Secondary schools teach programming and control with small robots that follow a line on the floor. Teachers want a two-wheeled line-following robot car from a catalogue, ready to run. Its working parts should stay in view, and pupils should be able to unplug and replace them.

It runs indoors on dry, light-coloured boards, under lamps and beside windows. The energy store must lift out by hand for charging, and putting it back the wrong way round must do no harm. Neither must a sensor lead plugged in reversed. Pupils will hold a wheel still while it is driven.

The maker is a small school-kit workshop. All assembly is by hand with simple jigs, and it has no bench for developing or testing power electronics.

| Need | Target or limit |
|---|---|
| Volume | 1,000 a year |
| Size with wiring, length × width × height | at most 230 × 190 × 100 mm |
| Mass, ready to run | at most 500 g |
| Supply, to suit the schools' chargers | 7.4 V nominal |
| Speed on the level at that voltage | at least 0.5 m/s |
| Running time | 2 h at an average 4 W |
| Wheel held by hand | 0.08 N·m at each wheel without damage |
| Track line | black tape 19 mm wide, bends down to 300 mm radius |
| Step at a joint between boards | 0.5 mm |
| Controller, already used in class | 5 V module 43.2 × 17.8 mm, 1.8 mm holes on 15.24 × 40.64 mm, USB and reset within reach |
| Wheel shaft, to take the schools' spare wheels | 5.4 mm round, 3.7 mm over two flats |

**Design reasoning**

**What the track asks for**

The track sets the front of the robot. A 19 mm line must never slip between two sensors, so their pitch has to be under 19 mm. A 300 mm bend must leave the inner wheel turning forwards, because I want to steer only by slowing one wheel. The 0.5 mm step falls on whatever carries the nose. The hardest load on the drive is a hand on the wheel, 0.08 N·m.

**One sloping plate**

One 3 mm acrylic plate carries everything. A moulded tray would need a large tool for 1,000 a year. Sheet is laser-cut without one, and its masking paper stays on. Strength is no issue. With about a third of 410 g on the nose, 1.3 N acts some 80 mm ahead of the motor mounts. That is 107 N·mm on a section of 105 × 3²/6 = 157 mm³, or 0.7 MPa, a hundredth of acrylic's strength.

The gearboxes can hang under the plate or lie on it. Hung below, they lift the plate by 26 mm, and the wiring loops, now about 90 mm up, pass the 100 mm limit. So they lie on top.

A level plate would then hold the sensor faces 17 mm above the floor. The reflex sensors I want, TCRT5000, work to about 15 mm. Sloping the plate 5 degrees nose down brings the faces to about 5.6 mm.

It also leaves only 9 mm under the plate where the nose is carried, too little for a swivel castor. A plain skid would fit but drags. I use a bought 6 mm ball running on a bed of 1 mm balls, glued into an acrylic bar under the nose. At a 0.5 mm step the ball needs 0.66 times its load, 0.9 N. The wheels carry about 2.7 N, so a friction coefficient of 0.33 is enough.

**Speed and gearing**

A 130-size brushed motor turns 9,600 rpm at 6 V. The bridge drops about 2 V, so the motors see 5.4 V. With 48:1 gearing and 66 mm wheels that gives 180 rpm, or 3 × 2π × 33 = 620 mm/s. A 120:1 box would give 250 mm/s and miss the target.

Motors in line with the axle would nearly meet in the middle, where I want the driver. I turn them along the plate, so the first stage is a crown gear: 9 to 24 teeth. Three spur stages follow, 12 to 36, 16 to 32 and 12 to 36, all module 0.5 on 12 mm centres. Two shafts therefore carry everything after the motor's pinion: a steel pin, and the output shaft, on which the idler runs loose. Acetal gears run against nylon ones.

The last mesh is loaded most: 0.08 N·m at 9 mm radius is 8.9 N. Over 2.1 mm of shared face, with a Lewis factor near 0.3, the tooth root sees about 28 MPa. Acetal yields near 60 MPa and takes that for a stall.

The case is two ABS mouldings with the bearings moulded in. At 2,000 sets a year, small moulds are the sensible way to make gears, cases, straps and rims. They ask for draft, so the shaft's journal and the idler's bore taper together and keep their clearance.

The wheel shaft has the required 5.4 × 3.7 mm section with 7.6 mm engaged. The flats carry the torque at a peak pressure near 6 MPa, allowing for the length lost to barbs and chamfers. Small barbs stand 0.05 mm proud of each flat and bite into the hub.

Each gearbox bolts to a sawn aluminium block, held by two M3 screws 9 mm apart. Their plate holes are drilled 3.1 mm, so the wheel stands straight within 0.1/9 rad, about 0.6 degrees. Ordinary 3.4 mm holes would allow 2.5 degrees.

The tyre is rubber, stretched over the rim. PVC tape is wound round it sticky side out for grip.

**Seeing the line**

Four separate sensor boards stand at 13.5 mm pitch, so one can be replaced alone. Each is 12 mm wide. Its light shield makes that 12.7 mm, which leaves 0.8 mm between neighbours. The shields cut down window light and stray light from the next sensor, though they end level with the sensors' faces. Foil would be lighter, but folded 0.3 mm nickel silver takes solder and holds its shape.

The sensors look about 133 mm ahead of the axle. When they follow a 300 mm bend, the axle runs at about 269 mm radius and the inner wheel turns at 59 % of the outer one's speed.

**Energy, driver and wiring**

For 7.4 V I compare six AA rechargeables with two lithium-ion 18650 cells. The AAs give only 7.2 V, weigh about 160 g against 90 g and would use most of my mass margin. A soft pouch pack is light, but I don't want pupils handling one. Two protected 2.2 Ah cells hold 7.4 × 2.2 = 16 Wh.

The moulded polypropylene holder is 76 mm long, and the gap between the strapped motors is 70 mm. Set square ahead of them, it would come within about 2 mm of the sensor plugs and leave their wires no room. Turned by 25 degrees, it passes between the junction board and the right motor. It stands on a 6 mm plywood block, so its leads can leave through the floor. Notched sides let a finger in. A rib stands 0.6 mm ahead of each plus contact: a 1.2 mm button reaches past it, a reversed cell does not.

A driver of my own with low-loss transistors would waste less voltage, but the workshop cannot test one. I buy an L298N module rated 2 A a bridge, against about 1.3 A for a stalled motor. Its 43 mm board fits between the inner shaft ends with 3.5 mm to spare each side. It also supplies 5 V to the controller.

The controller lies pins up at the tail, over a window that gives access to its reset button. Sensor plugs carry signal, 5 V and ground, with 5 V in the middle, so a reversed plug only swaps signal and ground. The boards' resistors, which must limit the current, aren't in the model yet. The controller's plugs are keyed by missing pins. One rocker switch in the battery's minus lead stops everything.

Without a fuse, only the cells' own protection would stand against a short circuit, so the plus lead has one of 4 A beside the holder, after about 30 mm of lead. Two stalled motors and the 5 V supply draw 2 × 1.3 + 0.2 = 2.8 A, or about 3.3 A from full cells, which it carries. Its block is screwed to the plate, low enough to leave the finger its room at the cells, and the fuse lifts out of its clips.

**Building and mending it**

The pin is pressed into the inner case half, the gears are stacked on, and the other half closes with two screws. The motor pushes into the neck and a clear strap hooks it in; a cable tie holds the strap and relieves the leads. Block and wheel go on before the gearmotor is screwed to the plate from below. Then come the nose ball, driver, sensors, plywood and holder, the fuse block already soldered to its leads, junction board, controller and switch. The sensors' plugs go on before the holder; the other wires are plugged or screwed in and tied last, and the fuse and the cells go in. Sensors and driver come off from above with a screwdriver, the controller with a hex key, once their nuts are held below. The right-hand sensor's plug has only 3 mm between it and the holder, so that board is unscrewed before it is unplugged. The junction board is glued, and comes off with its plywood block.

**Check against the brief**

- Volume: met in the choice of processes; no large mould is needed.
- Size: met, 208 × 164 × about 90 mm.
- Mass: met by estimate, 410 g.
- Ready to run: missed until the workshop, not the user, loads the program.
- Parts in view, to unplug: missed for the gears, in opaque cases, and for the leads screwed to the driver. They need clear cases and plugs.
- Supply: 7.4 V as asked, but the cells come out singly, at 3.7 V. The buyer must say whether the schools' chargers take them; if not, they must form one pack.
- Cells out by hand: a finger reaches them; the pull past the barbs is to be tested.
- Speed: met, 0.62 m/s running free. It stays above 0.5 m/s until drag reaches about a fifth of the weight. It falls as the cells empty.
- Running time: met, 16 Wh / 4 W = 4 h. The 4 W itself is to be tested.
- Held wheel: missed, since nothing yet protects the motor and bridge in a long stall. The most loaded teeth pass on paper, but the press fits need a stall test.
- Line and bends: met in geometry; steering at full speed and reading the line beside a window are to be tested.
- Step: met by calculation if the tape grips at 0.33 or better, which is to be tested. The ball's cup clears the floor by 1.4 mm.
- Controller and wheel shaft: met, but the barbs measure 3.8 mm across and must be lowered if a trial shows that spare wheels jam.
- Reversed cell: met, held 0.6 mm off its contact. Reversed sensor lead: open until the resistors are in.

One weak spot could burn someone and must go before I release the robot for schools; the model that follows has no cure for it. In a long stall nothing acts before the bridge overheats, and a program that stops the motors when the line is lost can't help a robot held on its line. Nor can the 4 A fuse, which carries the current of two stalled motors. Each motor needs a resettable fuse, whose rating and place are still to be worked out: it must carry the running current, open at the 1.3 A of a stall or less, and sit out of reach, since it gets hot itself. A stall test must show it to act before the motor or the open heat sink gets too hot.

The other weak spots stay open. The supply plug must be pulled before USB is connected, until the driver's 5 V lead gets a diode. The output shaft runs directly in ABS and will wear, so it needs acetal bushes. The sticky tape collects dust and needs renewing, so spare tape must come with the robot. Acrylic may crack if the robot falls off a table; tougher PETG sheet is to be tried.

design.py (build123d, millimetres) builds the pieces and their assembly, and ends with product, the parts list, where each made piece names the folder of its shop programs. Its other words: bodies: what moves as one, the first standing still; joins: how the copies of a body hold; joints: a tree, each at 0 in the pose drawn; couples: gears, screws, belts and cables; rolls: how it runs on the floor; cables: drawn only; order: each copy with the way it comes from, and how far; show: about six seconds of the product at work; slack: loose by nature, but captive; along: threaded on before the wire is fixed; in_place: wound, tied or threaded where it sits; yearly: how many are made in a year; spec: the ratings, loads, sizes and flows of such a product; drives: what moves each axis; tolerances: datums, sizes and fits that matter, by piece. Part 1 of 3:

FILE: design.py
"""Two-wheeled line follower: two geared motors on an acrylic plate, a ball and four infrared sensors at the nose."""
from math import acos, cos, hypot, pi, radians, sin, sqrt, tan

from build123d import *


# ---- Chassis. Places are measured from the middle of the axle: x to the tail, z square to the plate.
WHEEL_R, NOSE_DOWN = 33, 5
DECK, PLATE_T = -11.7, 3
BELLY = DECK - PLATE_T
WAIST, NOSE_X, NOSE_R, EAR_X, EAR_R = 52.5, -130, 100, -88, 30
EAR_ROOT_X, EAR_TIP_R, EAR_ROOT_R = -84, 3, 9
TAIL_X, TAIL_R = 63, 12
M3_CLEAR, M3_CLOSE, M3_TAP, NUT_H, LOCK_NUT_H = 3.4, 3.1, 2.5, 2.4, 4
PRESS, LEAD_IN = 0.03, 0.3  # interference of the press fits in plastic, and the chamfer at a bore's mouth
SPARE_HOLES, SPARE_D = [(-94, 23), (-91, 45)], 3.6
SLOT_AT, SLOT_SIZE = (-48, 27), (4, 8)
NOSE_SCREW_X, NOSE_SCREW_Y = -104.5, 44.5
BAR_W, BALL_D, CUP_D, CUP_SPIGOT_D, BALL_PROUD, BALL_PLAY = 12, 6, 11, 7, 1.7, 0.03
BED_BALL_D, BED_STEP, BED_RINGS = 1, 18, (1, 6, 12, 16)  # degrees from ring to ring, and balls in each
BALL_Z = (BALL_D / 2 - WHEEL_R - NOSE_SCREW_X * sin(radians(NOSE_DOWN))) / cos(radians(NOSE_DOWN))

# ---- Gearbox, about its output shaft: z toward the wheel, the motor toward -x.
GEARBOX_Y, BEARING_D = 43.5, 5.7
DRAFT, SHAFT_DRAFT, SHUT_OFF = 0.6, 0.55, 3
CASE_FRONT, CASE_REAR, CASE_H, CASE_HALF, CASE_R, CASE_WALL = -25.7, 11.2, 22.6, 9.4, 5, 1.2
CASE_ROOM = CASE_HALF - CASE_WALL
NECK_X, NECK_R, NECK_FLAT, MOTOR_X = -35.5, 11.15, 8.6, -24.5
HOOK_X, HOOK_L, HOOK_W, HOOK_H = -29.4, 3, 4.4, 1.6
MOUNT_X, MOUNT_Y, MOUNT_D = -20.6, 8.75, 3.2
CASE_SCREW_X, CASE_SCREW_Y, CASE_SCREW_D, CASE_SCREW_L, CASE_SCREW_SEAT = -22.3, 5, 1.7, 12, 8
DOWEL_AT, DOWEL_D, DOWEL_H = (8.3, 8.3), 1.4, 1.8
TAB_L, TAB_W, TAB_T, TAB_HOLE = 5, 5, 2.5, 2.8
PEG_D, PEG_H, COLLAR_D, COLLAR_H = 4.2, 1.8, 7.4, 0.4
SHAFT_D, SHAFT_FLATS, SHAFT_END, SHAFT_SHOULDER, SHAFT_CORE, RUN = 5.4, 3.7, 18.5, 10.9, 1.9, 0.2
SHAFT_BARBS, BARB_DEPTH = (1.5, 3), 0.2
CREST_H, CREST_L, CREST_W = 0.05, 0.5, 3  # each barb's crest above its flat
PIN_D, PIN_L, PIN_FOOT, PIN_BOSS_Z, GEAR_HUB_D = 2, 18, -8.5, -6.6, 4.2
# Gears as (teeth, profile shift, addendum, dedendum): 24/9 x 36/12 x 32/16 x 36/12 = 48.
# The teeth are long, so that each pair stays in mesh when the load takes up the play of its bearings.
MODULE, PRESSURE_ANGLE, BACKLASH = 0.5, 20, 0.05
MOTOR_PINION, CROWN_TEETH = (9, 0.25, 1, 1.4), 24
PINION, WHEEL = (12, 0.3, 1.05, 1.5), (36, -0.3, 1.3, 1.3)
IDLER_PINION, THIRD_WHEEL = (16, 0.5, 1, 1.5), (32, -0.5, 1.3, 1.3)
PIN_X = -MODULE * (PINION[0] + WHEEL[0]) / 2
CROWN_R, CROWN_FACE, CROWN_BACK, CROWN_ROOT, CROWN_TIP = 6.8, 1, -4.3, -3.1, -1.8
IDLER_WHEEL_Z, THIRD_WHEEL_Z, OUTPUT_WHEEL_Z = (-6.3, -4.7), (3.4, 5), (5.4, 7.8)
CROWN_DISC_R, IDLER_SLEEVE_R, IDLER_FOOT, IDLER_TOP, THIRD_TOP = 6.85, 4.75, -7.5, 5.1, 7.5
THRUST_D, IDLER_THRUST_D = 3.6, 7.4
MOTOR_PINION_AT, MOTOR_PINION_L, KNURL_L, PASSAGE_Y = 4.5, 5, 3.5, 3.3
PINION_BORE, PINION_BORE_BAND = 1.9, [-0.02, 0.07]  # a press fit on the 130 motor's 2 mm shaft
# 130-size motor, about the front face of its can
CAN_R, CAN_FLAT, CAN_L, CAN_WALL, MOTOR_L, MOTOR_SHAFT_D = 10, 7.5, 20.5, 0.5, 25, 2
NOSE_BOSS_D, NOSE_BOSS_H, CAP_BOSS_D, CAP_BOSS_H, CAP_R = 6.1, 1.6, 9.9, 2.2, 2
TERMINAL_Y, TERMINAL_Z, TERMINAL_OUT, LEAD_OUT = 5.6, -21.5, 9.5, 8.8
STRAP_T, STRAP_W, STRAP_END, STRAP_RING_D, STRAP_STRETCH = 0.8, 10.4, -27.8, 13.8, 0.3
STRAP_WINDOW = (HOOK_L + 1, HOOK_W + 0.4)
CABLE_TIE_X, CABLE_TIE_W, CABLE_TIE_T = -39.5, 2.5, 1
BLOCK_L, BLOCK_T, BLOCK_FOOT_PITCH, BLOCK_THREAD = 14.287, 5, 9, 7  # 9/16 inch bar
BLOCK_Y = GEARBOX_Y - CASE_HALF - BLOCK_T / 2

# ---- Wheel, about the inner face of its rim: z outward.
RIM_R, RIM_W, SEAT_R, FLANGE_T, HUB_OUT, HUB_D = 26, 25.5, 24.8, 1.2, 1.7, 8.4
LIP_R, LIP_Z, MOUTH_R, LEDGE_Z, WINDOW_R, BARREL_R = 23.6, 24.8, 21.9, 21.6, 20.4, 23
SPOKES, SPOKE_T, SPOKE_TIP_W, SPOKE_ROOT_R, SPOKE_BLEND_R, SPOKE_EDGE_R, SPOKE_DRAFT = 5, 2.2, 5.2, 10, 4, 1, 3
DOME_R, DOME_Z, DIMPLE_R, DIMPLE_D = 72, 25.8, 14.7, 2
WEB_T, WEB_EDGE = 1.3, [(5, 17.2), (15, 13), (23.6, 11.8)]
HUB_COLLAR_R, HUB_COLLAR_Z, BOWL_R, BOWL_Z, BOWL_BEND_R = 5.5, 13.4, 10.8, 16.7, 8
DISH_R, DISH_FLOOR, DISH_BEND_R, HUB_CAP_R, HUB_CAP_Z, STUD_R, STUD_D, STUD_Z = 9.3, 19, 7, 4.6, 22, 6.2, 1.4, 20.5
HUB_CORE_D = 3.5
RIM_Z = SHAFT_SHOULDER + HUB_OUT
TAPE_T, TREAD_EDGES, TYRE_WALL, CROWN_DROP = 0.2, (3.5, 24), 1.9, 0.8
TYRE_R = WHEEL_R - TAPE_T
NOTCHES, NOTCH_R = 26, 4
NOTCH_FLOORS = [(30.7, 1.5, 45), (30.9, 24.4, -39)]  # on the inner and the outer shoulder: radius, height and lean
BEAD_R = SEAT_R - 0.8  # as moulded: the beads are stretched by 3 % on their seat
WHEEL_TURN = {"left": -20, "right": -20}

# ---- Sensors, about a point on the middle line of the board's underside.
PITCH, PIN_SQ, HEADER_H, PLUG_L, PLUG_W, PLUG_GRIP = 2.54, 0.64, 2.5, 14, 2.42, 0.04  # 2.54 mm headers and jumper plugs
SENSORS, SENSOR_PITCH, SENSOR_X, SENSOR_SPACER_H = 4, 13.5, -121.2, 3
SENSOR_REAR, SENSOR_W, SENSOR_T = 16.5, 12, 1.2
SENSOR_HOLE_X, REFLEX_X, SENSOR_LAMP_X, SENSOR_HEADER_X = 1.2, -13.2, 8.6, 13
REFLEX_BODY, REFLEX_LEADS, REFLEX_CLIP_PITCH, REFLEX_CLIP_HOLE = (5.8, 10.2, 7), (2.54, 5.5), 3.8, 2.5  # TCRT5000
REFLEX_KEY = (-2.45, -4.65)  # the hole for the TCRT5000's locating peg
SENSOR_PIN_Z, PLUG_TILT, LAMP_LEAN = 5, 6, 22
SHIELD_T = 0.3
SHIELD_FRONT, SHIELD_REAR, SHIELD_BOTTOM, SHIELD_TOP = -18.6, -9.1, -REFLEX_BODY[2], 8
SHIELD_NOSE_R, SHIELD_R, SHIELD_SEAM, SHIELD_GAP = 2, 0.6, 0.3, 0.05
SHIELD_LEG_Y, SHIELD_LEG_W, SHIELD_LEG_OUT = 4.3, 0.7, 0.8
SHIELD_W = SENSOR_W + 2 * (SHIELD_GAP + SHIELD_T)
SENSOR_FRONT = SHIELD_FRONT + SHIELD_T + SHIELD_GAP  # the board backs the shield's front wall
SENSOR_YS = [(k - (SENSORS - 1) / 2) * SENSOR_PITCH for k in range(SENSORS)]

# ---- Plywood block, junction board and battery holder.
PLY_FRONT, PLY_REAR, PLY_Y, PLY_T, PLY_CORNER = -83.5, -54.5, 42.5, 6, 12.5
PLY_TOP = DECK + PLY_T
JUNCTION_AT, JUNCTION_L, JUNCTION_W, BOARD_T = (-75.5, -33.5), 15.5, 18, 1.6
JUNCTION_COLUMNS, JUNCTION_ROWS = 4, 5
RELIEF_SIZE, RELIEF_DEPTH, RELIEF_R = (11, 14), 2.5, 2  # room for the soldered pins
HOLDER_AT, HOLDER_TURN = (-60.5, 8.3), 25
HOLDER_L, HOLDER_W, HOLDER_H, HOLDER_SIDE_H, HOLDER_WALL, HOLDER_R, HOLDER_TOP_R = 76, 41, 19.5, 15.5, 1.4, 3, 3.8
HOLDER_SCREWS, HOLDER_SCREW_L, HOLDER_BOSS_D, HOLDER_BOSS_H = (0, 25), 16, 8.4, 2.2
SUNK_D, SUNK_H = 6.3, 1.65  # ISO 7046 M3
HOLDER_SIDE_L, FINGER_W, FINGER_Z = 69, 16, 9
DISH_D, DISH_DEPTH, DISH_Y = 8.5, 0.3, 37.8
DIVIDERS, DIVIDER_T, DIVIDER_TOP = [(-29, -6), (6, 20)], 1, 12
BARB_YS, BARB_X, BARB_Z, BARB_L, BARB_WINDOW, BARB_WINDOW_L = (-15, 15), 18.1, 14.5, 8, (17, 18.95), 11
KEY_OFF, KEY_T, KEY_AHEAD, RAMP_W, RAMP_Z, RAMP_WINDOW = 5, 1.4, 0.6, 3.5, 14.3, (6.4, 2)
MARK_Y, MARK_SIZE, MARK_DEPTH = 28, (6, 1.2), 0.3
TAIL_L, TAIL_W, TAIL_LEAN, LEAD_WINDOW = 10.5, 2.8, 35, (3.4, 3)
CELL_D, CELL_L, CELL_PITCH = 18.4, 67, 19.4  # button-top 18650 with a protection board under its sleeve; the springs take cells up to 69 long
CELL_Z = HOLDER_WALL + CELL_D / 2
PLUS_CONTACTS = [(-1, 1), (1, -1)]  # bay (-1 front, 1 rear) and end (-1 near, 1 far)
EYELET_D, EYELET_HEAD_D, EYELET_HEAD_T, LINK_T, LINK_W = 3, 4.6, 0.3, 0.3, 7
SPRING_D, SPRING_WIRE, SPRING_COILS, SPRING_FREE = 6, 0.45, 3, 9.5
CONTACT_Y = HOLDER_L / 2 - HOLDER_WALL - LINK_T - EYELET_HEAD_T
SPRING_FITTED = 2 * CONTACT_Y - CELL_L
# Fuse block on the plate, behind the holder and in line with it
FUSE_AT, FUSE_BASE, FUSE_SEAT, FUSE_D, FUSE_L, FUSE_Z = (-34, 16), (9.5, 22.5, 4), 2.5, 5.2, 20, 8
FUSE_CLIP_PITCH, FUSE_CLIP_L, FUSE_CLIP_T, FUSE_CLIP_OVER, FUSE_LEAD_Z = 15, 4, 0.8, 1.2, 2

# ---- Driver: the stock 43 mm L298N module, about the middle of its board's underside.
DRIVER_X, DRIVER_SIZE, DRIVER_HOLES, DRIVER_SPACER_H = -1, 43, 37, 9
SINK_FRONT, SINK_FACE, SINK_REAR, SINK_W, SINK_H = -21.5, -10, -5.5, 23, 25
SINK_BASE, FIN_T, FINS = 3.5, 1.2, 6
SINK_PIN_Y, SINK_PIN_D, SINK_PIN_OUT = 6.5, 1.5, 3
CHIP_HOLE_Z, CHIP_TAB_T, CHIP_ROWS = 18.5, 1.6, (SINK_FACE + 9.58, SINK_FACE + 4.5)  # L298 in Multiwatt 15
TERMINAL_PITCH, TERMINAL_DEPTH, TERMINAL_H, TERMINAL_ENTRY = 5, 7.6, 10, 3.5
MOTOR_TERMINAL_AT, SUPPLY_TERMINAL_AT, INPUT_HEADER_AT = (8, 17.4), (17.5, -7.1), (18.8, 8.05)
CAPACITORS_AT, CAPACITOR_D, CAPACITOR_H = [(6.8, -8.4), (10.5, 8.4)], 8, 10.3
DIODES_AT, DIODE_PITCH, DIODE_BODY = (-6.9, 16.6), 3.8, (2.6, 4.3, 2.2)  # SMA, four on each side
REGULATOR_AT, REGULATOR_BODY = (6.5, 0), (6.1, 6.6, 2.3)  # 78M05 in TO-252
REGULATOR_LINK_AT, LINK_CAP_H = (12.35, -8.4), 6

# ---- Tail.
NANO_AT, NANO_SPACER_H = (50, 24), 8
NANO_L, NANO_W, NANO_ROWS, NANO_PINS, NANO_HOLES, NANO_HOLE_D = 43.2, 17.8, 15.24, 15, 40.64, 1.8  # Arduino Nano
NANO_ISP_Y = -19.05  # the middle of its 2 x 3 ICSP header
NANO_SCREW_D, NANO_SCREW_L, NANO_NUT_H = 1.6, 16, 1.3
RESET_Y, RESET_WINDOW, RESET_WINDOW_R = -5.5, (14, 20), 4
SWITCH_Y, SWITCH_UP, SWITCH_BODY, SWITCH_TAB_PITCH, SWITCH_TAB_END = -12, 8.7, (19, 12.7, 11), 7, 17
SWITCH_CUTOUT, SWITCH_TAB = (19.2, 12.9), (0.8, 4.8)  # for the 21 x 15 snap-in rocker
PANEL_T, PANEL_BEND_R, PANEL_W, PANEL_FOOT, PANEL_OVER, PANEL_CORNER_R = 1.52, 1.6, 27, 24, 9.5, 2
PANEL_SCREW_X, PANEL_SCREW_PITCH = -19, 16  # from the tail's edge
PANEL_H = PLATE_T + SWITCH_UP + PANEL_OVER
RECEPTACLE_Z, RECEPTACLE_H = -15.5, 10
WIRE_D, LEAD_D = 1.5, 1.6
FRONT_TIE, REAR_TIE = ((1, -10, 34.5), (1, 0.55, 0.6)), ((33, 5, 48), (1, 0.45, 0))

UP = (Align.CENTER, Align.CENTER, Align.MIN)
DOWN = (Align.CENTER, Align.CENTER, Align.MAX)


def polar(r, angle):
    return r * cos(angle), r * sin(angle)


def mirrored(points):
    """An outline from its half on the +y side."""
    return points + [(x, -y) for x, y in reversed(points) if y]


def both_sides(x, y):
    return [(x, -y), (x, y)]


def holder_point(along):
    return HOLDER_AT[0] - along * sin(radians(HOLDER_TURN)), HOLDER_AT[1] + along * cos(radians(HOLDER_TURN))


def square(size, x=0):
    return [(x + i * size / 2, j * size / 2) for i in (-1, 1) for j in (-1, 1)]


def row(count, pitch):
    return [(k - (count - 1) / 2) * pitch for k in range(count)]


def mouths(piece, d, z):
    """The edges at height z of the round holes of that diameter."""
    return piece.edges().filter_by(GeomType.CIRCLE).filter_by(lambda e: abs(2 * e.radius - d) < 0.005 and abs(e.arc_center.Z - z) < 0.005)


HOLDER_BOLTS = [holder_point(along) for along in HOLDER_SCREWS]
BLOCK_BOLTS = [p for dx in row(2, BLOCK_FOOT_PITCH) for p in both_sides(MOUNT_X + dx, BLOCK_Y)]
SENSOR_BOLTS = [(SENSOR_X + SENSOR_HOLE_X, y) for y in SENSOR_YS]
NOSE_BOLTS = both_sides(NOSE_SCREW_X, NOSE_SCREW_Y)
DRIVER_BOLTS = square(DRIVER_HOLES, DRIVER_X)
CHIP_LEADS = [(CHIP_ROWS[k % 2], y) for k, y in enumerate(row(15, PITCH / 2))]
SINK_PINS = both_sides(SINK_FACE - SINK_BASE / 2, SINK_PIN_Y)
DIODES = [p for x in row(4, DIODE_PITCH) for p in both_sides(DIODES_AT[0] + x, DIODES_AT[1])]
# ENA, IN1 to IN4 and ENB in a row, and a 5 V pin behind each enable
ENABLE_Y = row(6, PITCH)[-1]
INPUT_PINS = [(0, y) for y in row(6, PITCH)] + both_sides(-PITCH, ENABLE_Y)
REFLEX_PINS = [(REFLEX_X + x, y) for x in row(2, REFLEX_LEADS[0]) for y in row(2, REFLEX_LEADS[1])]
REFLEX_CLIPS = [(REFLEX_X + x, 0) for x in row(2, REFLEX_CLIP_PITCH)]
SHIELD_LEGS = both_sides(SHIELD_REAR - SHIELD_T / 2, SHIELD_LEG_Y)
JUNCTION_PINS = [[(x, y) for y in row(JUNCTION_ROWS, PITCH)] for x in row(JUNCTION_COLUMNS, PITCH)]
NANO_CORNERS = [(x, y) for x in row(2, NANO_ROWS) for y in row(2, NANO_HOLES)]
NANO_BOLTS = [(NANO_AT[0] + x, NANO_AT[1] + y) for x, y in NANO_CORNERS]
PANEL_BOLTS = [(TAIL_X + PANEL_SCREW_X, SWITCH_Y + y) for y in row(2, PANEL_SCREW_PITCH)]
# The blocks' close holes set the wheels straight; these and the controller's are drilled after cutting
PLATE_DRILLED = {M3_CLOSE: BLOCK_BOLTS, NANO_HOLE_D: NANO_BOLTS}


# ======== Chassis

def make_plate():
    nose = Vector(NOSE_X + NOSE_R, 0)
    ear = Vector(EAR_X, sqrt((NOSE_R - EAR_R) ** 2 - (nose.X - EAR_X) ** 2))
    blend, tip = nose + (ear - nose).normalized() * NOSE_R, ear + Vector(0, EAR_R)
    with BuildPart() as plate:
        with BuildSketch() as outline:
            with BuildLine():
                ThreePointArc((blend.X, -blend.Y), (NOSE_X, 0), blend)
                for way in (-1, 1):
                    RadiusArc((blend.X, way * blend.Y), (tip.X, way * tip.Y), way * EAR_R)
                Polyline(*mirrored([(tip.X, tip.Y), (EAR_ROOT_X, WAIST), (TAIL_X, WAIST)]))
            make_face()
            for x, radius in ((TAIL_X, TAIL_R), (EAR_ROOT_X, EAR_ROOT_R), (EAR_X, EAR_TIP_R)):
                fillet(outline.vertices().filter_by_position(Axis.X, x - 0.01, x + 0.01), radius)
            with Locations(HOLDER_BOLTS + SENSOR_BOLTS + NOSE_BOLTS + DRIVER_BOLTS + PANEL_BOLTS + [FUSE_AT]):
                Circle(M3_CLEAR / 2, mode=Mode.SUBTRACT)
            with Locations([p for hole in SPARE_HOLES for p in both_sides(*hole)]):
                Circle(SPARE_D / 2, mode=Mode.SUBTRACT)
            with Locations(both_sides(*SLOT_AT)):
                RectangleRounded(*SLOT_SIZE, 1, mode=Mode.SUBTRACT)
            # a notch for the switch panel, and a window under the controller's reset button and lamps
            with Locations((TAIL_X, SWITCH_Y)):
                RectangleRounded(2 * (PANEL_T + PANEL_BEND_R), PANEL_W + 0.4, 1, mode=Mode.SUBTRACT)
            with Locations((NANO_AT[0], NANO_AT[1] + RESET_Y)):
                RectangleRounded(*RESET_WINDOW, RESET_WINDOW_R, mode=Mode.SUBTRACT)
        extrude(amount=PLATE_T)
        for d, places in PLATE_DRILLED.items():
            with Locations(places):
                Hole(d / 2)
    return plate.part


def make_switch_panel():
    """An angle whose foot lies under the plate; x = 0 is its outer face, z = 0 the top of the foot."""
    with BuildPart() as panel:
        with BuildSketch(Plane.XZ) as angle:
            Polygon((-PANEL_FOOT, -PANEL_T), (0, -PANEL_T), (0, PANEL_H), (-PANEL_T, PANEL_H), (-PANEL_T, 0), (-PANEL_FOOT, 0), align=None)
            fillet(angle.vertices().sort_by_distance((0, -PANEL_T))[0], PANEL_BEND_R + PANEL_T)
            fillet(angle.vertices().sort_by_distance((-PANEL_T, 0))[0], PANEL_BEND_R)
        extrude(amount=PANEL_W / 2, both=True)
        fillet(panel.edges().filter_by(Axis.X).group_by(Axis.Z)[-1] + panel.edges().filter_by(Axis.Z).group_by(Axis.X)[0], PANEL_CORNER_R)
        with Locations((0, 0, PLATE_T + SWITCH_UP)):
            Box(3 * PANEL_T, *SWITCH_CUTOUT, mode=Mode.SUBTRACT)
        with Locations(both_sides(PANEL_SCREW_X, PANEL_SCREW_PITCH / 2)):
            Hole(M3_CLEAR / 2)
    return panel.part


def make_ball_bar():
    with BuildPart() as bar:
        with BuildSketch():
            SlotCenterToCenter(2 * NOSE_SCREW_Y, BAR_W, rotation=90)
            Circle(CUP_SPIGOT_D / 2 + 0.1, mode=Mode.SUBTRACT)
            with Locations(both_sides(0, NOSE_SCREW_Y)):
                Circle(M3_CLEAR / 2, mode=Mode.SUBTRACT)
        extrude(amount=PLATE_T)
    return bar.part


def make_ball_cup():
    """About the ball's centre. The ball rolls on a bed of small balls, and the rim is closed over it."""
    shoulder, bed_r = BELLY - PLATE_T - BALL_Z, (BALL_D + BED_BALL_D) / 2 + BALL_PLAY
    with BuildPart() as cup:
        with Locations((0, 0, BALL_PROUD - BALL_D / 2)):
            Cylinder(CUP_D / 2, shoulder + BALL_D / 2 - BALL_PROUD, align=UP)
        chamfer(cup.edges().sort_by(Axis.Z)[0], 2)
        with Locations((0, 0, shoulder)):
            Cylinder(CUP_SPIGOT_D / 2, PLATE_T - 0.3, align=UP)
        chamfer(cup.edges().sort_by(Axis.Z)[-1], 0.4)
        Sphere(BALL_D / 2 + BALL_PLAY, mode=Mode.SUBTRACT)
        Sphere(bed_r + 0.45 * BED_BALL_D, arc_size1=0, align=UP, mode=Mode.SUBTRACT)
        # the small balls circulate loose; they are drawn in one with their seat
        with Locations([Rot(0, 0, 360 * k / balls) * Rot(0, ring * BED_STEP, 0) * Pos(0, 0, bed_r) for ring, balls in enumerate(BED_RINGS) for k in range(balls)]):
            Sphere(BED_BALL_D / 2)
    return cup.part


def make_ball():
    with BuildPart() as ball:
        Sphere(BALL_D / 2)
    return ball.part


def make_motor_block():
    """Stands on z = 0; the gearbox screws pass along y. The lower hole is tapped M3, since a nut could not turn so near the plate."""
    with BuildPart() as block:
        Box(BLOCK_L, BLOCK_T, -2 * DECK, align=UP)
        for z, d in ((-MOUNT_Y, 3), (MOUNT_Y, MOUNT_D)):
            with Locations(Pos(0, 0, z - DECK) * Rot(90, 0, 0)):
                Cylinder(d / 2, BLOCK_T, mode=Mode.SUBTRACT)
        with Locations([(x, 0) for x in row(2, BLOCK_FOOT_PITCH)]):
            Cylinder(3 / 2, BLOCK_THREAD, align=UP, mode=Mode.SUBTRACT)
            Cylinder(M3_TAP / 2, BLOCK_THREAD + 1.5, align=UP, mode=Mode.SUBTRACT)
    return block.part


def make_plywood_block():
    with BuildPart() as block:
        with BuildSketch():
            Polygon(*mirrored([(PLY_REAR, PLY_Y - PLY_CORNER), (PLY_REAR - PLY_CORNER, PLY_Y), (PLY_FRONT, PLY_Y)]), align=None)
            with Locations(HOLDER_BOLTS):
                Circle(M3_CLEAR / 2, mode=Mode.SUBTRACT)
        extrude(amount=PLY_T)
        with BuildSketch(Plane.XY.offset(PLY_T)):
            with Locations(JUNCTION_AT):
                RectangleRounded(*RELIEF_SIZE, RELIEF_R)
        extrude(amount=-RELIEF_DEPTH, mode=Mode.SUBTRACT)
    return block.part


# ======== Gearbox

def teeth(gear, gap_first=False):
    """Involute outline with a tooth on +x, or a gap."""
    count, shift, addendum, dedendum = gear
    pitch_r, angle = MODULE * count / 2, radians(PRESSURE_ANGLE)
    base, root, tip = pitch_r * cos(angle), pitch_r + MODULE * (shift - dedendum), pitch_r + MODULE * (shift + addendum)
    thickness = MODULE * (pi / 2 + 2 * shift * tan(angle)) - BACKLASH

    def half(r):
        roll = acos(min(base / r, 1))
        return thickness / (2 * pitch_r) + tan(angle) - angle - tan(roll) + roll

    radii = (root, (root + tip) / 2, tip)
    with BuildSketch(mode=Mode.PRIVATE) as outline:
        with BuildLine():
            for k in range(count):
                at = 2 * pi * (k + gap_first / 2) / count
                rise = [polar(r, at - half(r)) for r in radii]
                fall = [polar(r, at + half(r)) for r in reversed(radii)]
                ThreePointArc(*rise)
                Line(rise[-1], fall[0])
                ThreePointArc(*fall)
                Line(fall[-1], polar(root, at + 2 * pi / count - half(root)))
        make_face()
    return outline.sketch


def make_motor_pinion():
    with BuildPart() as pinion:
        extrude(teeth(MOTOR_PINION), amount=MOTOR_PINION_L)
        Hole(PINION_BORE / 2)
        chamfer(mouths(pinion, PINION_BORE, 0), LEAD_IN)
    return pinion.part


def make_crown_gear():
    foot = PIN_BOSS_Z + RUN / 2
    with BuildPart() as gear:
        extrude(Pos(0, 0, foot) * teeth(PINION, gap_first=True), amount=CROWN_BACK - foot)
        with Locations((0, 0, CROWN_BACK)):
            Cylinder(CROWN_DISC_R, CROWN_ROOT - CROWN_BACK, align=UP)
            Cylinder(GEAR_HUB_D / 2, -RUN / 2 - CROWN_BACK, align=UP)
        with BuildSketch(Plane.YZ.offset(CROWN_R - CROWN_FACE)):
            Polygon((-0.55, CROWN_ROOT), (0.55, CROWN_ROOT), (0.08, CROWN_TIP), (-0.08, CROWN_TIP), align=None)
        tooth = extrude(amount=CROWN_FACE, mode=Mode.PRIVATE)
        with PolarLocations(0, CROWN_TEETH, start_angle=180 / CROWN_TEETH):
            add(tooth)
        Hole((PIN_D + RUN) / 2)
        chamfer(mouths(gear, PIN_D + RUN, foot), LEAD_IN)
    return gear.part


def journal_r(z):
    """The shaft's radius on the idler's side of the gear."""
    return SHAFT_D / 2 + 0.02 + (z + SHAFT_SHOULDER) * tan(radians(SHAFT_DRAFT))


def make_idler_gear():
    """Turns loose on the output shaft."""
    low, high = IDLER_WHEEL_Z
    with BuildPart() as gear:
        extrude(Pos(0, 0, low) * teeth(WHEEL), amount=high - low)
        with Locations((0, 0, IDLER_FOOT)):
            Cylinder(IDLER_SLEEVE_R, low - IDLER_FOOT, align=UP)
        with BuildSketch(Plane.XY.offset(high)):
            Circle(IDLER_SLEEVE_R + 0.04)
        extrude(amount=CROWN_TIP - high, taper=DRAFT)
        extrude(Pos(0, 0, CROWN_TIP) * teeth(IDLER_PINION), amount=IDLER_TOP - CROWN_TIP)
        with BuildSketch(Plane.XY.offset(IDLER_TOP)):
            Circle(journal_r(IDLER_TOP) + RUN / 2)
        extrude(amount=-IDLER_TOP - CASE_ROOM, taper=SHAFT_DRAFT, mode=Mode.SUBTRACT)
    return gear.part


def make_third_gear():
    low, high = THIRD_WHEEL_Z
    with BuildPart() as gear:
        with Locations((0, 0, RUN / 2)):
            Cylinder(GEAR_HUB_D / 2, low, align=UP)
        extrude(Pos(0, 0, low) * teeth(THIRD_WHEEL, gap_first=True), amount=high - low)
        extrude(Pos(0, 0, high) * teeth(PINION, gap_first=True), amount=THIRD_TOP - high)
        Hole((PIN_D + RUN) / 2)
        chamfer(mouths(gear, PIN_D + RUN, RUN / 2), LEAD_IN)
    return gear.part


def make_output_shaft():
    """Gear and shaft in one; both ends have the two flats of the standard 5.4 x 3.7 wheel shaft."""
    low, high = OUTPUT_WHEEL_Z
    with BuildPart() as shaft:
        Cylinder(SHAFT_D / 2, 2 * SHAFT_END)
        chamfer(shaft.edges().filter_by(GeomType.CIRCLE), 0.4)
        # the journals widen toward the gear by their draft
        for z in (-SHAFT_SHOULDER, SHAFT_SHOULDER):
            with BuildSketch(Plane.XY.offset(z)):
                Circle(journal_r(-SHAFT_SHOULDER))
            extrude(amount=high - 1 - z, taper=-SHAFT_DRAFT)
        with Locations([(0, y, z) for y in row(2, SHAFT_FLATS + SHAFT_D) for z in row(2, SHAFT_END + SHAFT_SHOULDER)]):
            Box(SHAFT_D, SHAFT_D, SHAFT_END - SHAFT_SHOULDER, mode=Mode.SUBTRACT)
        # barbs on the flats keep the wheel on
        with BuildSketch(Plane.YZ):
            for way in (-1, 1):
                with Locations([(way * SHAFT_FLATS / 2, SHAFT_END - z) for z in SHAFT_BARBS]):
                    Polygon(*[(0, 0), (way * -BARB_DEPTH, 0), (0, -1)][::way], align=None)
        extrude(amount=SHAFT_D, both=True, mode=Mode.SUBTRACT)
        # their crests stand proud of the flats and bite into the hub
        with BuildSketch(Plane.YZ):
            for way in (-1, 1):
                with Locations([(way * SHAFT_FLATS / 2, SHAFT_END - z) for z in SHAFT_BARBS]):
                    Polygon(*[(0, 0), (way * CREST_H, 0), (0, CREST_L)][::way], align=None)
        extrude(amount=CREST_W / 2, both=True)
        extrude(Pos(0, 0, low) * teeth(WHEEL), amount=high - low)
        with Locations((0, 0, low - RUN / 2)):
            Cylinder(COLLAR_D / 2, CASE_ROOM - RUN / 2 - low, align=UP)
        for way in (-1, 1):
            with BuildSketch(Plane.XY.offset(way * SHAFT_END)):
                Circle(SHAFT_CORE / 2)
            extrude(amount=-way * (SHAFT_END - 1), taper=DRAFT, mode=Mode.SUBTRACT)
    return shaft.part


def can_section(radius, flat):
    """A circle with two flats square to x."""
    with BuildSketch(mode=Mode.PRIVATE) as section:
        Circle(radius)
        Rectangle(2 * flat, 3 * radius, mode=Mode.INTERSECT)
    return section.sketch


def along_motor(x):
    """The plane across the motor's axis at x; its own x points away from the wheel."""
    return Plane((x, 0, 0), x_dir=(0, 0, -1), z_dir=(1, 0, 0))


ROOM_FRONT, ROOM_REAR, ROOM_Y = MOTOR_X + CASE_WALL, CASE_REAR - CASE_WALL, CASE_H / 2 - CASE_WALL
GEAR_ROOM = mirrored([(ROOM_REAR, 4.2), (4.2, ROOM_Y), (-17.8, ROOM_Y), (-17.8, 7.2), (MOUNT_X, PASSAGE_Y)])


def motor_pocket(way):
    """Its mouth has a lead-in, and its floor leans by the draft."""
    with BuildPart(mode=Mode.PRIVATE) as pocket:
        extrude(along_motor(NECK_X) * can_section(CAN_R + 0.1, CAN_FLAT + 0.05), amount=ROOM_FRONT - NECK_X)
        extrude(along_motor(NECK_X) * can_section(CAN_R + 0.1 + LEAD_IN, CAN_FLAT + 0.05 + LEAD_IN), amount=2 * LEAD_IN, taper=30)
        split(bisect_by=Plane((MOTOR_X, 0, way * CAN_FLAT), z_dir=(-1, 0, -way * tan(radians(DRAFT)))))
    return pocket.part


def case_half(way):
    """What both halves share: shell, neck with its hook, motor pocket, bearing and bolt holes."""
    with BuildPart(mode=Mode.PRIVATE) as half:
        with BuildSketch() as outline:
            with Locations((CASE_FRONT, 0)):
                Rectangle(CASE_REAR - CASE_FRONT, CASE_H, align=(Align.MIN, Align.CENTER))
            fillet(outline.vertices().group_by(Axis.X)[-1], CASE_R)
        extrude(amount=way * CASE_HALF, taper=DRAFT)
        fillet(half.edges().group_by(Axis.Z)[-1 if way > 0 else 0], 0.5)
        extrude(along_motor(NECK_X) * can_section(NECK_R, NECK_FLAT), amount=MOTOR_X - NECK_X)
        split(bisect_by=Plane.XY, keep=Keep.TOP if way > 0 else Keep.BOTTOM)
        with BuildSketch(Plane.XZ):
            hook = [(HOOK_X, 0), (HOOK_X, HOOK_H), (HOOK_X - 1, HOOK_H), (HOOK_X - HOOK_L, 0)]
            Polygon(*[(x, way * (NECK_FLAT + z)) for x, z in hook[::way]], align=None)
        extrude(amount=HOOK_W / 2, both=True)
        with Locations((0, 0, way * CASE_HALF)):
            Cylinder(COLLAR_D / 2, 2 * COLLAR_H)
        with BuildSketch():
            Polygon(*GEAR_ROOM, align=None)
        extrude(amount=way * CASE_ROOM, taper=DRAFT, mode=Mode.SUBTRACT)
        # passage for the motor's pinion
        with BuildSketch():
            Polygon(*mirrored([(MOUNT_X + 1, PASSAGE_Y), (ROOM_FRONT, PASSAGE_Y)]), align=None)
        extrude(amount=way * (CASE_ROOM - 1.4), taper=DRAFT, mode=Mode.SUBTRACT)
        add(motor_pocket(way), mode=Mode.SUBTRACT)
        with Locations(along_motor(MOTOR_X)):
            Cylinder(NOSE_BOSS_D / 2 + 0.05, 2 * CASE_WALL, align=UP, mode=Mode.SUBTRACT)
        Hole(BEARING_D / 2)
        with BuildSketch():
            with Locations(both_sides(MOUNT_X, MOUNT_Y)):
                Circle(MOUNT_D / 2 + 0.05)
        extrude(amount=way * CASE_HALF, taper=SHAFT_DRAFT, mode=Mode.SUBTRACT)
    return half.part


def make_outer_case():
    with BuildPart() as case:
        add(case_half(1))
        with Locations((PIN_X, 0, CASE_HALF)):
            Cylinder(PEG_D / 2, PEG_H, align=UP)
        chamfer(case.edges().sort_by(Axis.Z)[-1], 0.4)
        with Locations((PIN_X, 0, THIRD_TOP + RUN)):
            Cylinder(THRUST_D / 2, CASE_WALL, align=UP)
        with Locations((PIN_X, 0, PIN_FOOT + PIN_L + 0.3)):
            Cylinder(PIN_D / 2 + 0.03, CASE_HALF, align=DOWN, mode=Mode.SUBTRACT)
        with BuildSketch():
            with Locations(both_sides(CASE_SCREW_X, CASE_SCREW_Y)):
                Circle(CASE_SCREW_D / 2 + 0.17)
        extrude(amount=CASE_SCREW_SEAT, taper=DRAFT, mode=Mode.SUBTRACT)
        with Locations([(x, y, CASE_SCREW_SEAT) for x, y in both_sides(CASE_SCREW_X, CASE_SCREW_Y)]):
            Cylinder(CASE_SCREW_D, CASE_HALF, align=UP, mode=Mode.SUBTRACT)
        with Locations(both_sides(*DOWEL_AT)):
            Cylinder(DOWEL_D / 2 + 0.05, DOWEL_H + 0.5, align=UP, mode=Mode.SUBTRACT)
        chamfer(mouths(case, PIN_D + 0.06, THIRD_TOP + RUN), 0.4)
        chamfer(mouths(case, BEARING_D, CASE_ROOM) + mouths(case, DOWEL_D + 0.1, 0), LEAD_IN)
    return case.part


def make_inner_case():
    with BuildPart() as case:
        add(case_half(-1))
        with Locations((0, 0, IDLER_FOOT - RUN)):
            Cylinder(IDLER_THRUST_D / 2, CASE_WALL, align=DOWN)
            Hole(BEARING_D / 2)
        # the gear pin is pressed home in this boss, and stands square while the gears go on
        with Locations((PIN_X, 0, PIN_BOSS_Z)):
            Cylinder(GEAR_HUB_D / 2, PIN_BOSS_Z - PIN_FOOT, align=DOWN)
            Cylinder((PIN_D - PRESS) / 2, PIN_BOSS_Z - PIN_FOOT, align=DOWN, mode=Mode.SUBTRACT)
        chamfer(mouths(case, PIN_D - PRESS, PIN_BOSS_Z) + mouths(case, BEARING_D, IDLER_FOOT - RUN), LEAD_IN)
        with Locations(((CASE_REAR - 0.5 + CASE_REAR + TAB_L) / 2, 0)):
            Box(TAB_L + 0.5, TAB_W, TAB_T, align=DOWN)
        with Locations((CASE_REAR + TAB_L / 2, 0)):
            Hole(TAB_HOLE / 2)
        with Locations(both_sides(CASE_SCREW_X, CASE_SCREW_Y)):
            Hole(0.8 * CASE_SCREW_D / 2, CASE_SCREW_L - CASE_SCREW_SEAT + 1.5)
        with Locations(both_sides(*DOWEL_AT)):
            Cylinder(DOWEL_D / 2, DOWEL_H, align=UP)
        chamfer(case.edges().group_by(Axis.Z)[-1], 0.3)
    return case.part


STRAP_BACK = MOTOR_X - MOTOR_L + STRAP_STRETCH


def strap_outline(out):
    """Half of the strap's inner face, moved out by so much, from one hook to the axis."""
    return [(STRAP_END, NECK_FLAT + out), (NECK_X - out / 4, NECK_FLAT + out), (NECK_X - 2 - out / 4, CAN_FLAT + out), (STRAP_BACK - out, CAN_FLAT + out)]


def strap_block(out):
    with BuildSketch(mode=Mode.PRIVATE) as outline:
        Polygon(*mirrored(strap_outline(out)), align=None)
        fillet(outline.vertices().group_by(Axis.X)[0], CAP_R + out)
    return outline.sketch


def strap_plan():
    """The strap narrows from its hooks to the ring."""
    length = STRAP_END - STRAP_BACK + STRAP_T
    with BuildSketch(mode=Mode.PRIVATE) as plan:
        Polygon(*mirrored([(STRAP_END, STRAP_W / 2), (STRAP_END - length, STRAP_W / 2 - length * tan(radians(SHUT_OFF)))]), align=None)
    return plan.sketch


def make_motor_strap():
    with BuildPart() as strap:
        with BuildSketch(Plane.XZ):
            add(strap_block(STRAP_T))
            add(strap_block(0), mode=Mode.SUBTRACT)
        extrude(amount=STRAP_W, both=True)
        extrude(strap_plan(), amount=2 * CASE_HALF, both=True, mode=Mode.INTERSECT)
        with Locations(along_motor(STRAP_BACK)):
            Cylinder(STRAP_RING_D / 2, STRAP_T, align=DOWN)
            Cylinder(CAP_BOSS_D / 2 + 0.1, 2 * STRAP_T, mode=Mode.SUBTRACT)
        with Locations((HOOK_X, 0)):
            Box(*STRAP_WINDOW, 3 * CASE_HALF, align=(Align.MAX, Align.CENTER, Align.CENTER), mode=Mode.SUBTRACT)
    return strap.part


def tie_section(out):
    """Can, strap and the two leads on the inner flat, grown by so much."""
    r, over_leads, slope = CAN_R + out, LEAD_OUT + LEAD_D / 2 + out, radians(60)
    with BuildSketch(mode=Mode.PRIVATE) as section:
        Circle(r)
        Polygon(*mirrored([(over_leads, (r - over_leads * cos(slope)) / sin(slope)), polar(r, slope)]), align=None)
        Polygon(*mirrored([(over_leads, 2 * r), (-CAN_FLAT - STRAP_T - out, 2 * r)]), align=None, mode=Mode.INTERSECT)
    return section.sketch


def make_cable_tie():
    """Holds the strap and relieves the motor's leads; its head lies low on the wheel's side."""
    with BuildPart() as tie:
        extrude(tie_section(CABLE_TIE_T), amount=CABLE_TIE_W / 2, both=True)
        with Locations((-8.2, -9.2, 0)):
            Box(4.4, 4.4, 4.6)
        fillet(tie.edges(Select.LAST).filter_by(lambda e: abs(e.center().Z) > 2.2), 0.8)
        extrude(tie_section(0), amount=CABLE_TIE_W, both=True, mode=Mode.SUBTRACT)
    return tie.part


# ======== Motor (bought)

def make_motor_can():
    with BuildPart() as can:
        extrude(can_section(CAN_R, CAN_FLAT), amount=-CAN_L)
        fillet(can.edges().group_by(Axis.Z)[-1], 0.6)
        Cylinder(NOSE_BOSS_D / 2, NOSE_BOSS_H, align=UP)
        extrude(Pos(0, 0, -CAN_WALL) * can_section(CAN_R - CAN_WALL, CAN_FLAT - CAN_WALL), amount=-CAN_L, mode=Mode.SUBTRACT)
        Hole(MOTOR_SHAFT_D / 2 + 0.02)
    return can.part


def make_motor_magnet():
    with BuildPart() as magnet:
        with BuildSketch(Plane.XY.offset(-3.5)):
            add(can_section(CAN_R - CAN_WALL, CAN_FLAT - CAN_WALL))
            Circle(6.8, mode=Mode.SUBTRACT)
            split(bisect_by=Plane.XZ.offset(-3), keep=Keep.BOTTOM)
        extrude(amount=12, dir=(0, 0, -1))
    return magnet.part


def make_motor_brush():
    """Leaf and solder tag in one."""
    with BuildPart() as brush:
        with BuildSketch(Plane.XY.offset(TERMINAL_Z)):
            top, under = TERMINAL_Y + 0.4, TERMINAL_Y - 0.4
            Polygon((-1.5, 2.02), (1.5, 2.02), (5, under), (TERMINAL_OUT, under), (TERMINAL_OUT, top), (5, top), (1.4, 2.3), (-1.5, 2.3), align=None)
        extrude(amount=0.8, both=True)
    return brush.part


def make_motor_cap():
    with BuildPart() as cap:
        extrude(Pos(0, 0, -CAN_L) * can_section(CAN_R, CAN_FLAT), amount=CAN_L - MOTOR_L)
        fillet(cap.edges().group_by(Axis.Z)[0], CAP_R)
        with Locations((0, 0, -MOTOR_L)):
            Cylinder(CAP_BOSS_D / 2, CAP_BOSS_H, align=DOWN)
        fillet(cap.edges().sort_by(Axis.Z)[0], 0.6)
        extrude(Pos(0, 0, -CAN_L) * can_section(CAN_R - 1.3, CAN_FLAT - 1.3), amount=-2.8, mode=Mode.SUBTRACT)
        with Locations([(TERMINAL_OUT, y, TERMINAL_Z) for y in (-TERMINAL_Y, TERMINAL_Y)]):
            Box(TERMINAL_OUT, 0.8, 1.6, mode=Mode.SUBTRACT)
        # notches for the can's tabs
        with Locations([(0, y, -CAN_L - 1.5) for y in (-CAN_R, CAN_R)]):
            Box(2.6, 1.6, MOTOR_L - CAN_L, align=DOWN, mode=Mode.SUBTRACT)
        Hole(MOTOR_SHAFT_D / 2 + 0.02, MOTOR_L + CAP_BOSS_H)
    return cap.part


def rotor_core():
    with BuildSketch(mode=Mode.PRIVATE) as core:
        Circle(6.4)
        Circle(5.4, mode=Mode.SUBTRACT)
        with PolarLocations(6, 3, start_angle=60):
            Rectangle(2, 2, mode=Mode.SUBTRACT)
        with PolarLocations(3, 3):
            Rectangle(5.6, 2)
        Circle(2.4)
    return Pos(0, 0, -5.5) * core.sketch


def make_motor_rotor():
    """Shaft with a straight knurl under the pinion, three-pole core, thrust collar and commutator."""
    with BuildPart() as rotor:
        with Locations((0, 0, MOTOR_PINION_AT + MOTOR_PINION_L)):
            Cylinder(MOTOR_SHAFT_D / 2, 37.6, align=DOWN)
        chamfer(rotor.edges().filter_by(GeomType.CIRCLE), 0.3)
        with BuildSketch(Plane.XY.offset(MOTOR_PINION_AT + 0.5)):
            with PolarLocations(MOTOR_SHAFT_D / 2, 10, start_angle=18):
                RegularPolygon(0.12, 4)
        extrude(amount=KNURL_L, mode=Mode.SUBTRACT)
        with Locations((0, 0, -CAN_WALL - 0.1)):
            Cylinder(2, 22.6, align=DOWN)
        extrude(rotor_core(), amount=-8)
    return rotor.part


def make_motor_winding():
    with BuildPart() as winding:
        with Locations((0, 0, -3)):
            Cylinder(5.3, 13, align=DOWN)
        fillet(winding.edges().filter_by(GeomType.CIRCLE), 2)
        Hole(2)
        extrude(rotor_core(), amount=-8, mode=Mode.SUBTRACT)
    return winding.part


# ======== Wheel

def dome(r, under=0):
    """The point of the spokes' domed face at that radius, or of a dome so far under it."""
    return r, DOME_Z - DOME_R + sqrt((DOME_R - under) ** 2 - r ** 2)


def spoke_star():
    """Its tips end inside the barrel's wall."""
    tips, tip_r = [], SEAT_R - 0.3
    for k in range(SPOKES):
        at, spread = 2 * pi * k / SPOKES, SPOKE_TIP_W / 2 / tip_r
        tips += [polar(tip_r, at - spread), polar(tip_r, at + spread), polar(SPOKE_ROOT_R, at + pi / SPOKES)]
    with BuildSketch(mode=Mode.PRIVATE) as star:
        Polygon(*tips, align=None)
        fillet(star.vertices().filter_by(lambda v: hypot(v.X, v.Y) < DIMPLE_R), SPOKE_BLEND_R)
        fillet(star.vertices().filter_by(lambda v: hypot(v.X, v.Y) > WINDOW_R), 1.5)
    return star.sketch


def spoke_web():
    """A deep web behind a spoke; its edge sweeps from the hub's bowl down to the barrel."""
    with BuildPart(mode=Mode.PRIVATE) as web:
        with BuildSketch(Plane.XZ):
            with BuildLine():
                ThreePointArc(*WEB_EDGE)
                Polyline(WEB_EDGE[-1], *(dome(r, SPOKE_T / 2) for r, _ in reversed(WEB_EDGE)), WEB_EDGE[0])
            make_face()
        extrude(amount=WEB_T, both=True)
        with BuildSketch(Plane.XY.offset(RIM_W)):
            Rectangle(2 * RIM_R, WEB_T)
        extrude(amount=-RIM_W, taper=SHAFT_DRAFT, mode=Mode.INTERSECT)
    return web.part

def make_rim():
    with BuildPart() as rim:
        # domed star with rounded edges, and a dimple in each spoke
        extrude(Pos(0, 0, DISH_FLOOR) * spoke_star(), amount=RIM_W + 1 - DISH_FLOOR, taper=SPOKE_DRAFT)
        with Locations(Pos(0, 0, DOME_Z - DOME_R) * Rot(90, 0, -90)):
            Sphere(DOME_R, mode=Mode.INTERSECT)
            fillet(rim.faces().filter_by(GeomType.SPHERE).edges(), SPOKE_EDGE_R)
            Sphere(DOME_R - SPOKE_T, mode=Mode.SUBTRACT)
        with Locations((0, 0, dome(DIMPLE_R)[1] + DIMPLE_D / 2)):
            with PolarLocations(DIMPLE_R, SPOKES):
                Sphere(0.7 * DIMPLE_D, mode=Mode.SUBTRACT)
        # barrel with two flanges, a stepped lip, and the ledge that the spokes stand on
        with BuildSketch(Plane.XZ) as barrel:
            with BuildLine():
                ledge, wall = dome(WINDOW_R, SPOKE_T), dome(BARREL_R, SPOKE_T)
                outside = [(RIM_R, 0), (RIM_R, FLANGE_T), (SEAT_R, FLANGE_T), (SEAT_R, RIM_W - FLANGE_T), (RIM_R, RIM_W - FLANGE_T), (RIM_R, RIM_W)]
                steps = [(LIP_R, RIM_W), (LIP_R - 0.3, LIP_Z), (MOUTH_R + 0.3, LIP_Z), (MOUTH_R, LEDGE_Z), (WINDOW_R + 0.1, LEDGE_Z)]
                Polyline(wall, (BARREL_R + 0.4, 0), *outside, *steps, ledge)
                RadiusArc(ledge, wall, DOME_R - SPOKE_T)
            make_face()
            fillet(barrel.vertices().group_by(Axis.Y)[-1], 0.6)
        revolve(axis=Axis.Z)
        # stepped hub: tube, collar, and the bowl behind the dish
        with BuildSketch(Plane.XZ):
            with BuildLine():
                brim, foot = dome(BOWL_R, SPOKE_T - 0.3), (HUB_COLLAR_R + 0.1, BOWL_Z)
                neck = (HUB_D / 2 + (HUB_COLLAR_Z + HUB_OUT) * tan(radians(DRAFT)), HUB_COLLAR_Z - 0.6)
                Polyline(brim, (0, brim[1]), (0, -HUB_OUT), (HUB_D / 2, -HUB_OUT), neck, (HUB_COLLAR_R, HUB_COLLAR_Z), foot)
                RadiusArc(foot, brim, -BOWL_BEND_R)
            make_face()
        revolve(axis=Axis.Z)
        web = spoke_web()
        with PolarLocations(0, SPOKES):
            add(web)
        # dish round the hub cap, with five studs
        with BuildSketch(Plane.XZ) as dish:
            with BuildLine():
                floor, edge, flare = (HUB_CAP_R + 0.8, DISH_FLOOR), dome(DISH_R, 0.6), dome(DISH_R + 0.9, -0.1)
                Polyline(floor, (HUB_CAP_R + 0.2, DISH_FLOOR), (HUB_CAP_R, HUB_CAP_Z), (0, HUB_CAP_Z), (0, RIM_W + 1), (flare[0], RIM_W + 1), flare)
                side = RadiusArc(floor, edge, -DISH_BEND_R)
                TangentArc(edge, flare, tangent=side % 1)
            make_face()
            fillet(dish.vertices().sort_by_distance((HUB_CAP_R, HUB_CAP_Z))[0], 1)
        revolve(axis=Axis.Z, mode=Mode.SUBTRACT)
        with Locations((0, 0, STUD_Z)):
            with PolarLocations(STUD_R, SPOKES):
                Cone(STUD_D / 2 + 0.2, STUD_D / 2, STUD_Z - DISH_FLOOR + 0.5, align=DOWN)
        # socket for the 5.4 x 3.7 shaft, with a lead-in, cored out beyond it
        with BuildSketch(Plane.XY.offset(-HUB_OUT)):
            add(can_section((SHAFT_D - PRESS) / 2, SHAFT_FLATS / 2), rotation=90)
        extrude(amount=SHAFT_END - SHAFT_SHOULDER + 0.3, mode=Mode.SUBTRACT)
        chamfer(rim.faces().sort_by(Axis.Z)[0].inner_wires()[0].edges(), 0.4)
        with BuildSketch():
            Circle(HUB_CORE_D / 2)
        extrude(amount=HUB_CAP_Z - SPOKE_T, taper=DRAFT, mode=Mode.SUBTRACT)
    return rim.part


def tread(r):
    """Three points of the crowned tread at that radius, from the inner shoulder to the outer."""
    return [(r - CROWN_DROP, TREAD_EDGES[0]), (r, sum(TREAD_EDGES) / 2), (r - CROWN_DROP, TREAD_EDGES[1])]


def tyre_room():
    """The air between rim and tread."""
    inner, low, high = TYRE_R - TYRE_WALL - CROWN_DROP, FLANGE_T + TYRE_WALL, RIM_W - FLANGE_T - TYRE_WALL
    with BuildSketch(mode=Mode.PRIVATE) as room:
        Polygon((BEAD_R - 1, low), (RIM_R + 0.5, low), (inner, low - 0.6), (inner, high + 1.4), (RIM_R + 0.5, high), (BEAD_R - 1, high), align=None)
        fillet(room.vertices().group_by(Axis.X)[-1], 1.5)
    return room.sketch


def make_tyre():
    near, _, far = tread(TYRE_R)
    with BuildPart() as tyre:
        with BuildSketch(Plane.XZ):
            with BuildLine():
                crown = ThreePointArc(*tread(TYRE_R))
                shoulder = TangentArc(far, (TYRE_R - 2.4, RIM_W + 0.4), tangent=crown % 1)
                TangentArc(shoulder @ 1, (RIM_R, RIM_W - 0.3), tangent=shoulder % 1)
                Polyline((RIM_R, RIM_W - 0.3), (RIM_R, RIM_W - FLANGE_T), (BEAD_R, RIM_W - FLANGE_T), (BEAD_R, FLANGE_T), (RIM_R, FLANGE_T), (RIM_R, 0.3))
                shoulder = TangentArc(near, (TYRE_R - 4, 0.1), tangent=-(crown % 0))
                TangentArc(shoulder @ 1, (RIM_R, 0.3), tangent=shoulder % 1)
            make_face()
            add(tyre_room(), mode=Mode.SUBTRACT)
            # tread grooves under the tape
            with Locations([(TYRE_R, RIM_W / 2 + z) for z in row(3, 5)]):
                Circle(0.8, mode=Mode.SUBTRACT)
        revolve(axis=Axis.Z)
        # scallops between the shoulder blocks
        with PolarLocations(0, NOTCHES, start_angle=3):
            with Locations([Pos(r, 0, z) * Rot(0, lean, 0) * Pos(NOTCH_R, 0) for r, z, lean in NOTCH_FLOORS]):
                Cylinder(NOTCH_R, 8, mode=Mode.SUBTRACT)
    return tyre.part


def make_grip_tape():
    # Two overlapping turns of 19 mm tape cover the tread; they are drawn as one layer
    under, over = tread(TYRE_R), tread(WHEEL_R)
    with BuildPart() as tape:
        with BuildSketch(Plane.XZ):
            with BuildLine():
                ThreePointArc(*under)
                Line(under[-1], over[-1])
                ThreePointArc(*reversed(over))
                Line(over[0], under[0])
            make_face()
        revolve(axis=Axis.Z)
    return tape.part


# ======== Boards and their parts

def bare_board(length, width, thickness, screws, leads):
    with BuildPart() as board:
        Box(length, width, thickness, align=UP)
        if screws:
            with Locations(screws):
                Hole(3.2 / 2)
        for d, places in leads.items():
            with Locations(places):
                Hole(d / 2)
    return board.part


def make_sensor_board():
    header = [(SENSOR_HEADER_X, y) for y in row(3, PITCH)]
    key = (REFLEX_X + REFLEX_KEY[0], REFLEX_KEY[1])
    with BuildPart() as board:
        with BuildSketch() as outline:
            Polygon(*mirrored([(SENSOR_REAR, SENSOR_W / 2), (SENSOR_FRONT, SENSOR_W / 2)]), align=None)
            fillet(outline.vertices().group_by(Axis.X)[0], SHIELD_NOSE_R - SHIELD_GAP)
        extrude(amount=SENSOR_T)
        for d, places in {3.2: [(SENSOR_HOLE_X, 0)], REFLEX_CLIP_HOLE: REFLEX_CLIPS, 1: [*REFLEX_PINS, key, *header, *SHIELD_LEGS]}.items():
            with Locations(places):
                Hole(d / 2)
    return board.part


# A border of open holes runs round the headers
JUNCTION_SPARE = [(x, y) for x in row(JUNCTION_COLUMNS + 2, PITCH) for y in row(JUNCTION_ROWS + 2, PITCH) if (x, y) not in sum(JUNCTION_PINS, [])]


def make_junction_board():
    return bare_board(JUNCTION_L, JUNCTION_W, BOARD_T, [], {1: sum(JUNCTION_PINS, []) + JUNCTION_SPARE})


def make_driver_board():
    inputs = [(INPUT_HEADER_AT[0] + x, INPUT_HEADER_AT[1] + y) for x, y in INPUT_PINS]
    link = [(REGULATOR_LINK_AT[0], REGULATOR_LINK_AT[1] + y) for y in row(2, PITCH)]
    supply = [(SUPPLY_TERMINAL_AT[0], SUPPLY_TERMINAL_AT[1] + y) for y in row(3, TERMINAL_PITCH)]
    motors = [p for x in row(2, TERMINAL_PITCH) for p in both_sides(MOTOR_TERMINAL_AT[0] + x, MOTOR_TERMINAL_AT[1])]
    return bare_board(DRIVER_SIZE, DRIVER_SIZE, BOARD_T, square(DRIVER_HOLES), {1: CHIP_LEADS + inputs + link, 1.3: supply + motors, SINK_PIN_D + 0.2: SINK_PINS})


def make_reflex_sensor():
    """TCRT5000, hanging from z = 0."""
    length, width, height = REFLEX_BODY
    with BuildPart() as sensor:
        Box(length, width, height - 1.4, align=DOWN)
        with Locations([(0, y, 1.5 - height) for y in row(2, REFLEX_LEADS[1])]):
            Sphere(1.5)
        with GridLocations(*REFLEX_LEADS, 2, 2):
            Box(0.5, 0.5, SENSOR_T + 0.8, align=UP)
        # its two mounting clips are drawn without their hooks
        with GridLocations(REFLEX_CLIP_PITCH, 0, 2, 1):
            Box(1.2, 1.5, SENSOR_T + 1.3, align=UP)
        with Locations(REFLEX_KEY):
            Cylinder(0.4, 1, align=UP)
    return sensor.part


def shield_section(inset):
    with BuildSketch(mode=Mode.PRIVATE) as section:
        Polygon(*mirrored([(SHIELD_REAR - inset, SHIELD_W / 2 - inset), (SHIELD_FRONT + inset, SHIELD_W / 2 - inset)]), align=None)
        fillet(section.vertices().group_by(Axis.X)[0], SHIELD_NOSE_R + SHIELD_T - inset)
        fillet(section.vertices().group_by(Axis.X)[-1], SHIELD_R + SHIELD_T - inset)
    return section.sketch


def make_light_shield():
    """A folded tube; its rear wall stands on the board, and two legs are soldered into ground pads."""
    with BuildPart() as shield:
        with BuildSketch(Plane.XY.offset(SHIELD_BOTTOM)):
            add(shield_section(0))
            add(shield_section(SHIELD_T), mode=Mode.SUBTRACT)
            with Locations((SHIELD_REAR, 0)):
                Rectangle(2, SHIELD_SEAM, mode=Mode.SUBTRACT)
        extrude(amount=SHIELD_TOP - SHIELD_BOTTOM)
        with Locations((SHIELD_REAR, 0, SENSOR_T)):
            Box(2 * (SHIELD_R + 2 * SHIELD_T), 2 * SHIELD_W, SENSOR_T - SHIELD_BOTTOM, align=DOWN, mode=Mode.SUBTRACT)
        with Locations([(x, y, SENSOR_T) for x, y in SHIELD_LEGS]):
            Box(SHIELD_T, SHIELD_LEG_W, SENSOR_T + SHIELD_LEG_OUT, align=DOWN)
    return shield.part


def header_base(count):
    with BuildPart(mode=Mode.PRIVATE) as base:
        with Locations([(0, y) for y in row(count, PITCH)]):
            Box(PLUG_W, PITCH, HEADER_H, align=UP)
    return base.part


def pin_header(places, pulled=(), tail=3):
    """Stands on z = 0. A pulled pin is the key for a plug with that way blocked."""
    with BuildPart(mode=Mode.PRIVATE) as header:
        with Locations(places):
            Box(PITCH, PITCH, HEADER_H, align=UP)
        with Locations([(x, y, -tail) for k, (x, y) in enumerate(places) if k not in pulled]):
            Box(PIN_SQ, PIN_SQ, tail + HEADER_H + 6, align=UP)
    return header.part


def make_header(count, pulled=(), tail=3):
    """Its pins stand in a row along y."""
    return pin_header([(0, y) for y in row(count, PITCH)], pulled, tail)


def make_input_header():
    return pin_header(INPUT_PINS)


SENSOR_PLUG = Pos(SENSOR_HEADER_X, 0, SENSOR_PIN_Z) * Rot(0, 90 - PLUG_TILT, 0)


def make_sensor_header():
    """Three bent pins, in the sensor board's frame."""
    with BuildPart() as header:
        with Locations((SENSOR_HEADER_X, 0, SENSOR_T)):
            add(header_base(3))
        with Locations([(SENSOR_HEADER_X, y, -1) for y in row(3, PITCH)]):
            Box(PIN_SQ, PIN_SQ, 1 + SENSOR_PIN_Z + PIN_SQ / 2, align=UP)
        with Locations([SENSOR_PLUG * Pos(0, y) for y in row(3, PITCH)]):
            Box(PIN_SQ, PIN_SQ, 6.5, align=UP)
    return header.part
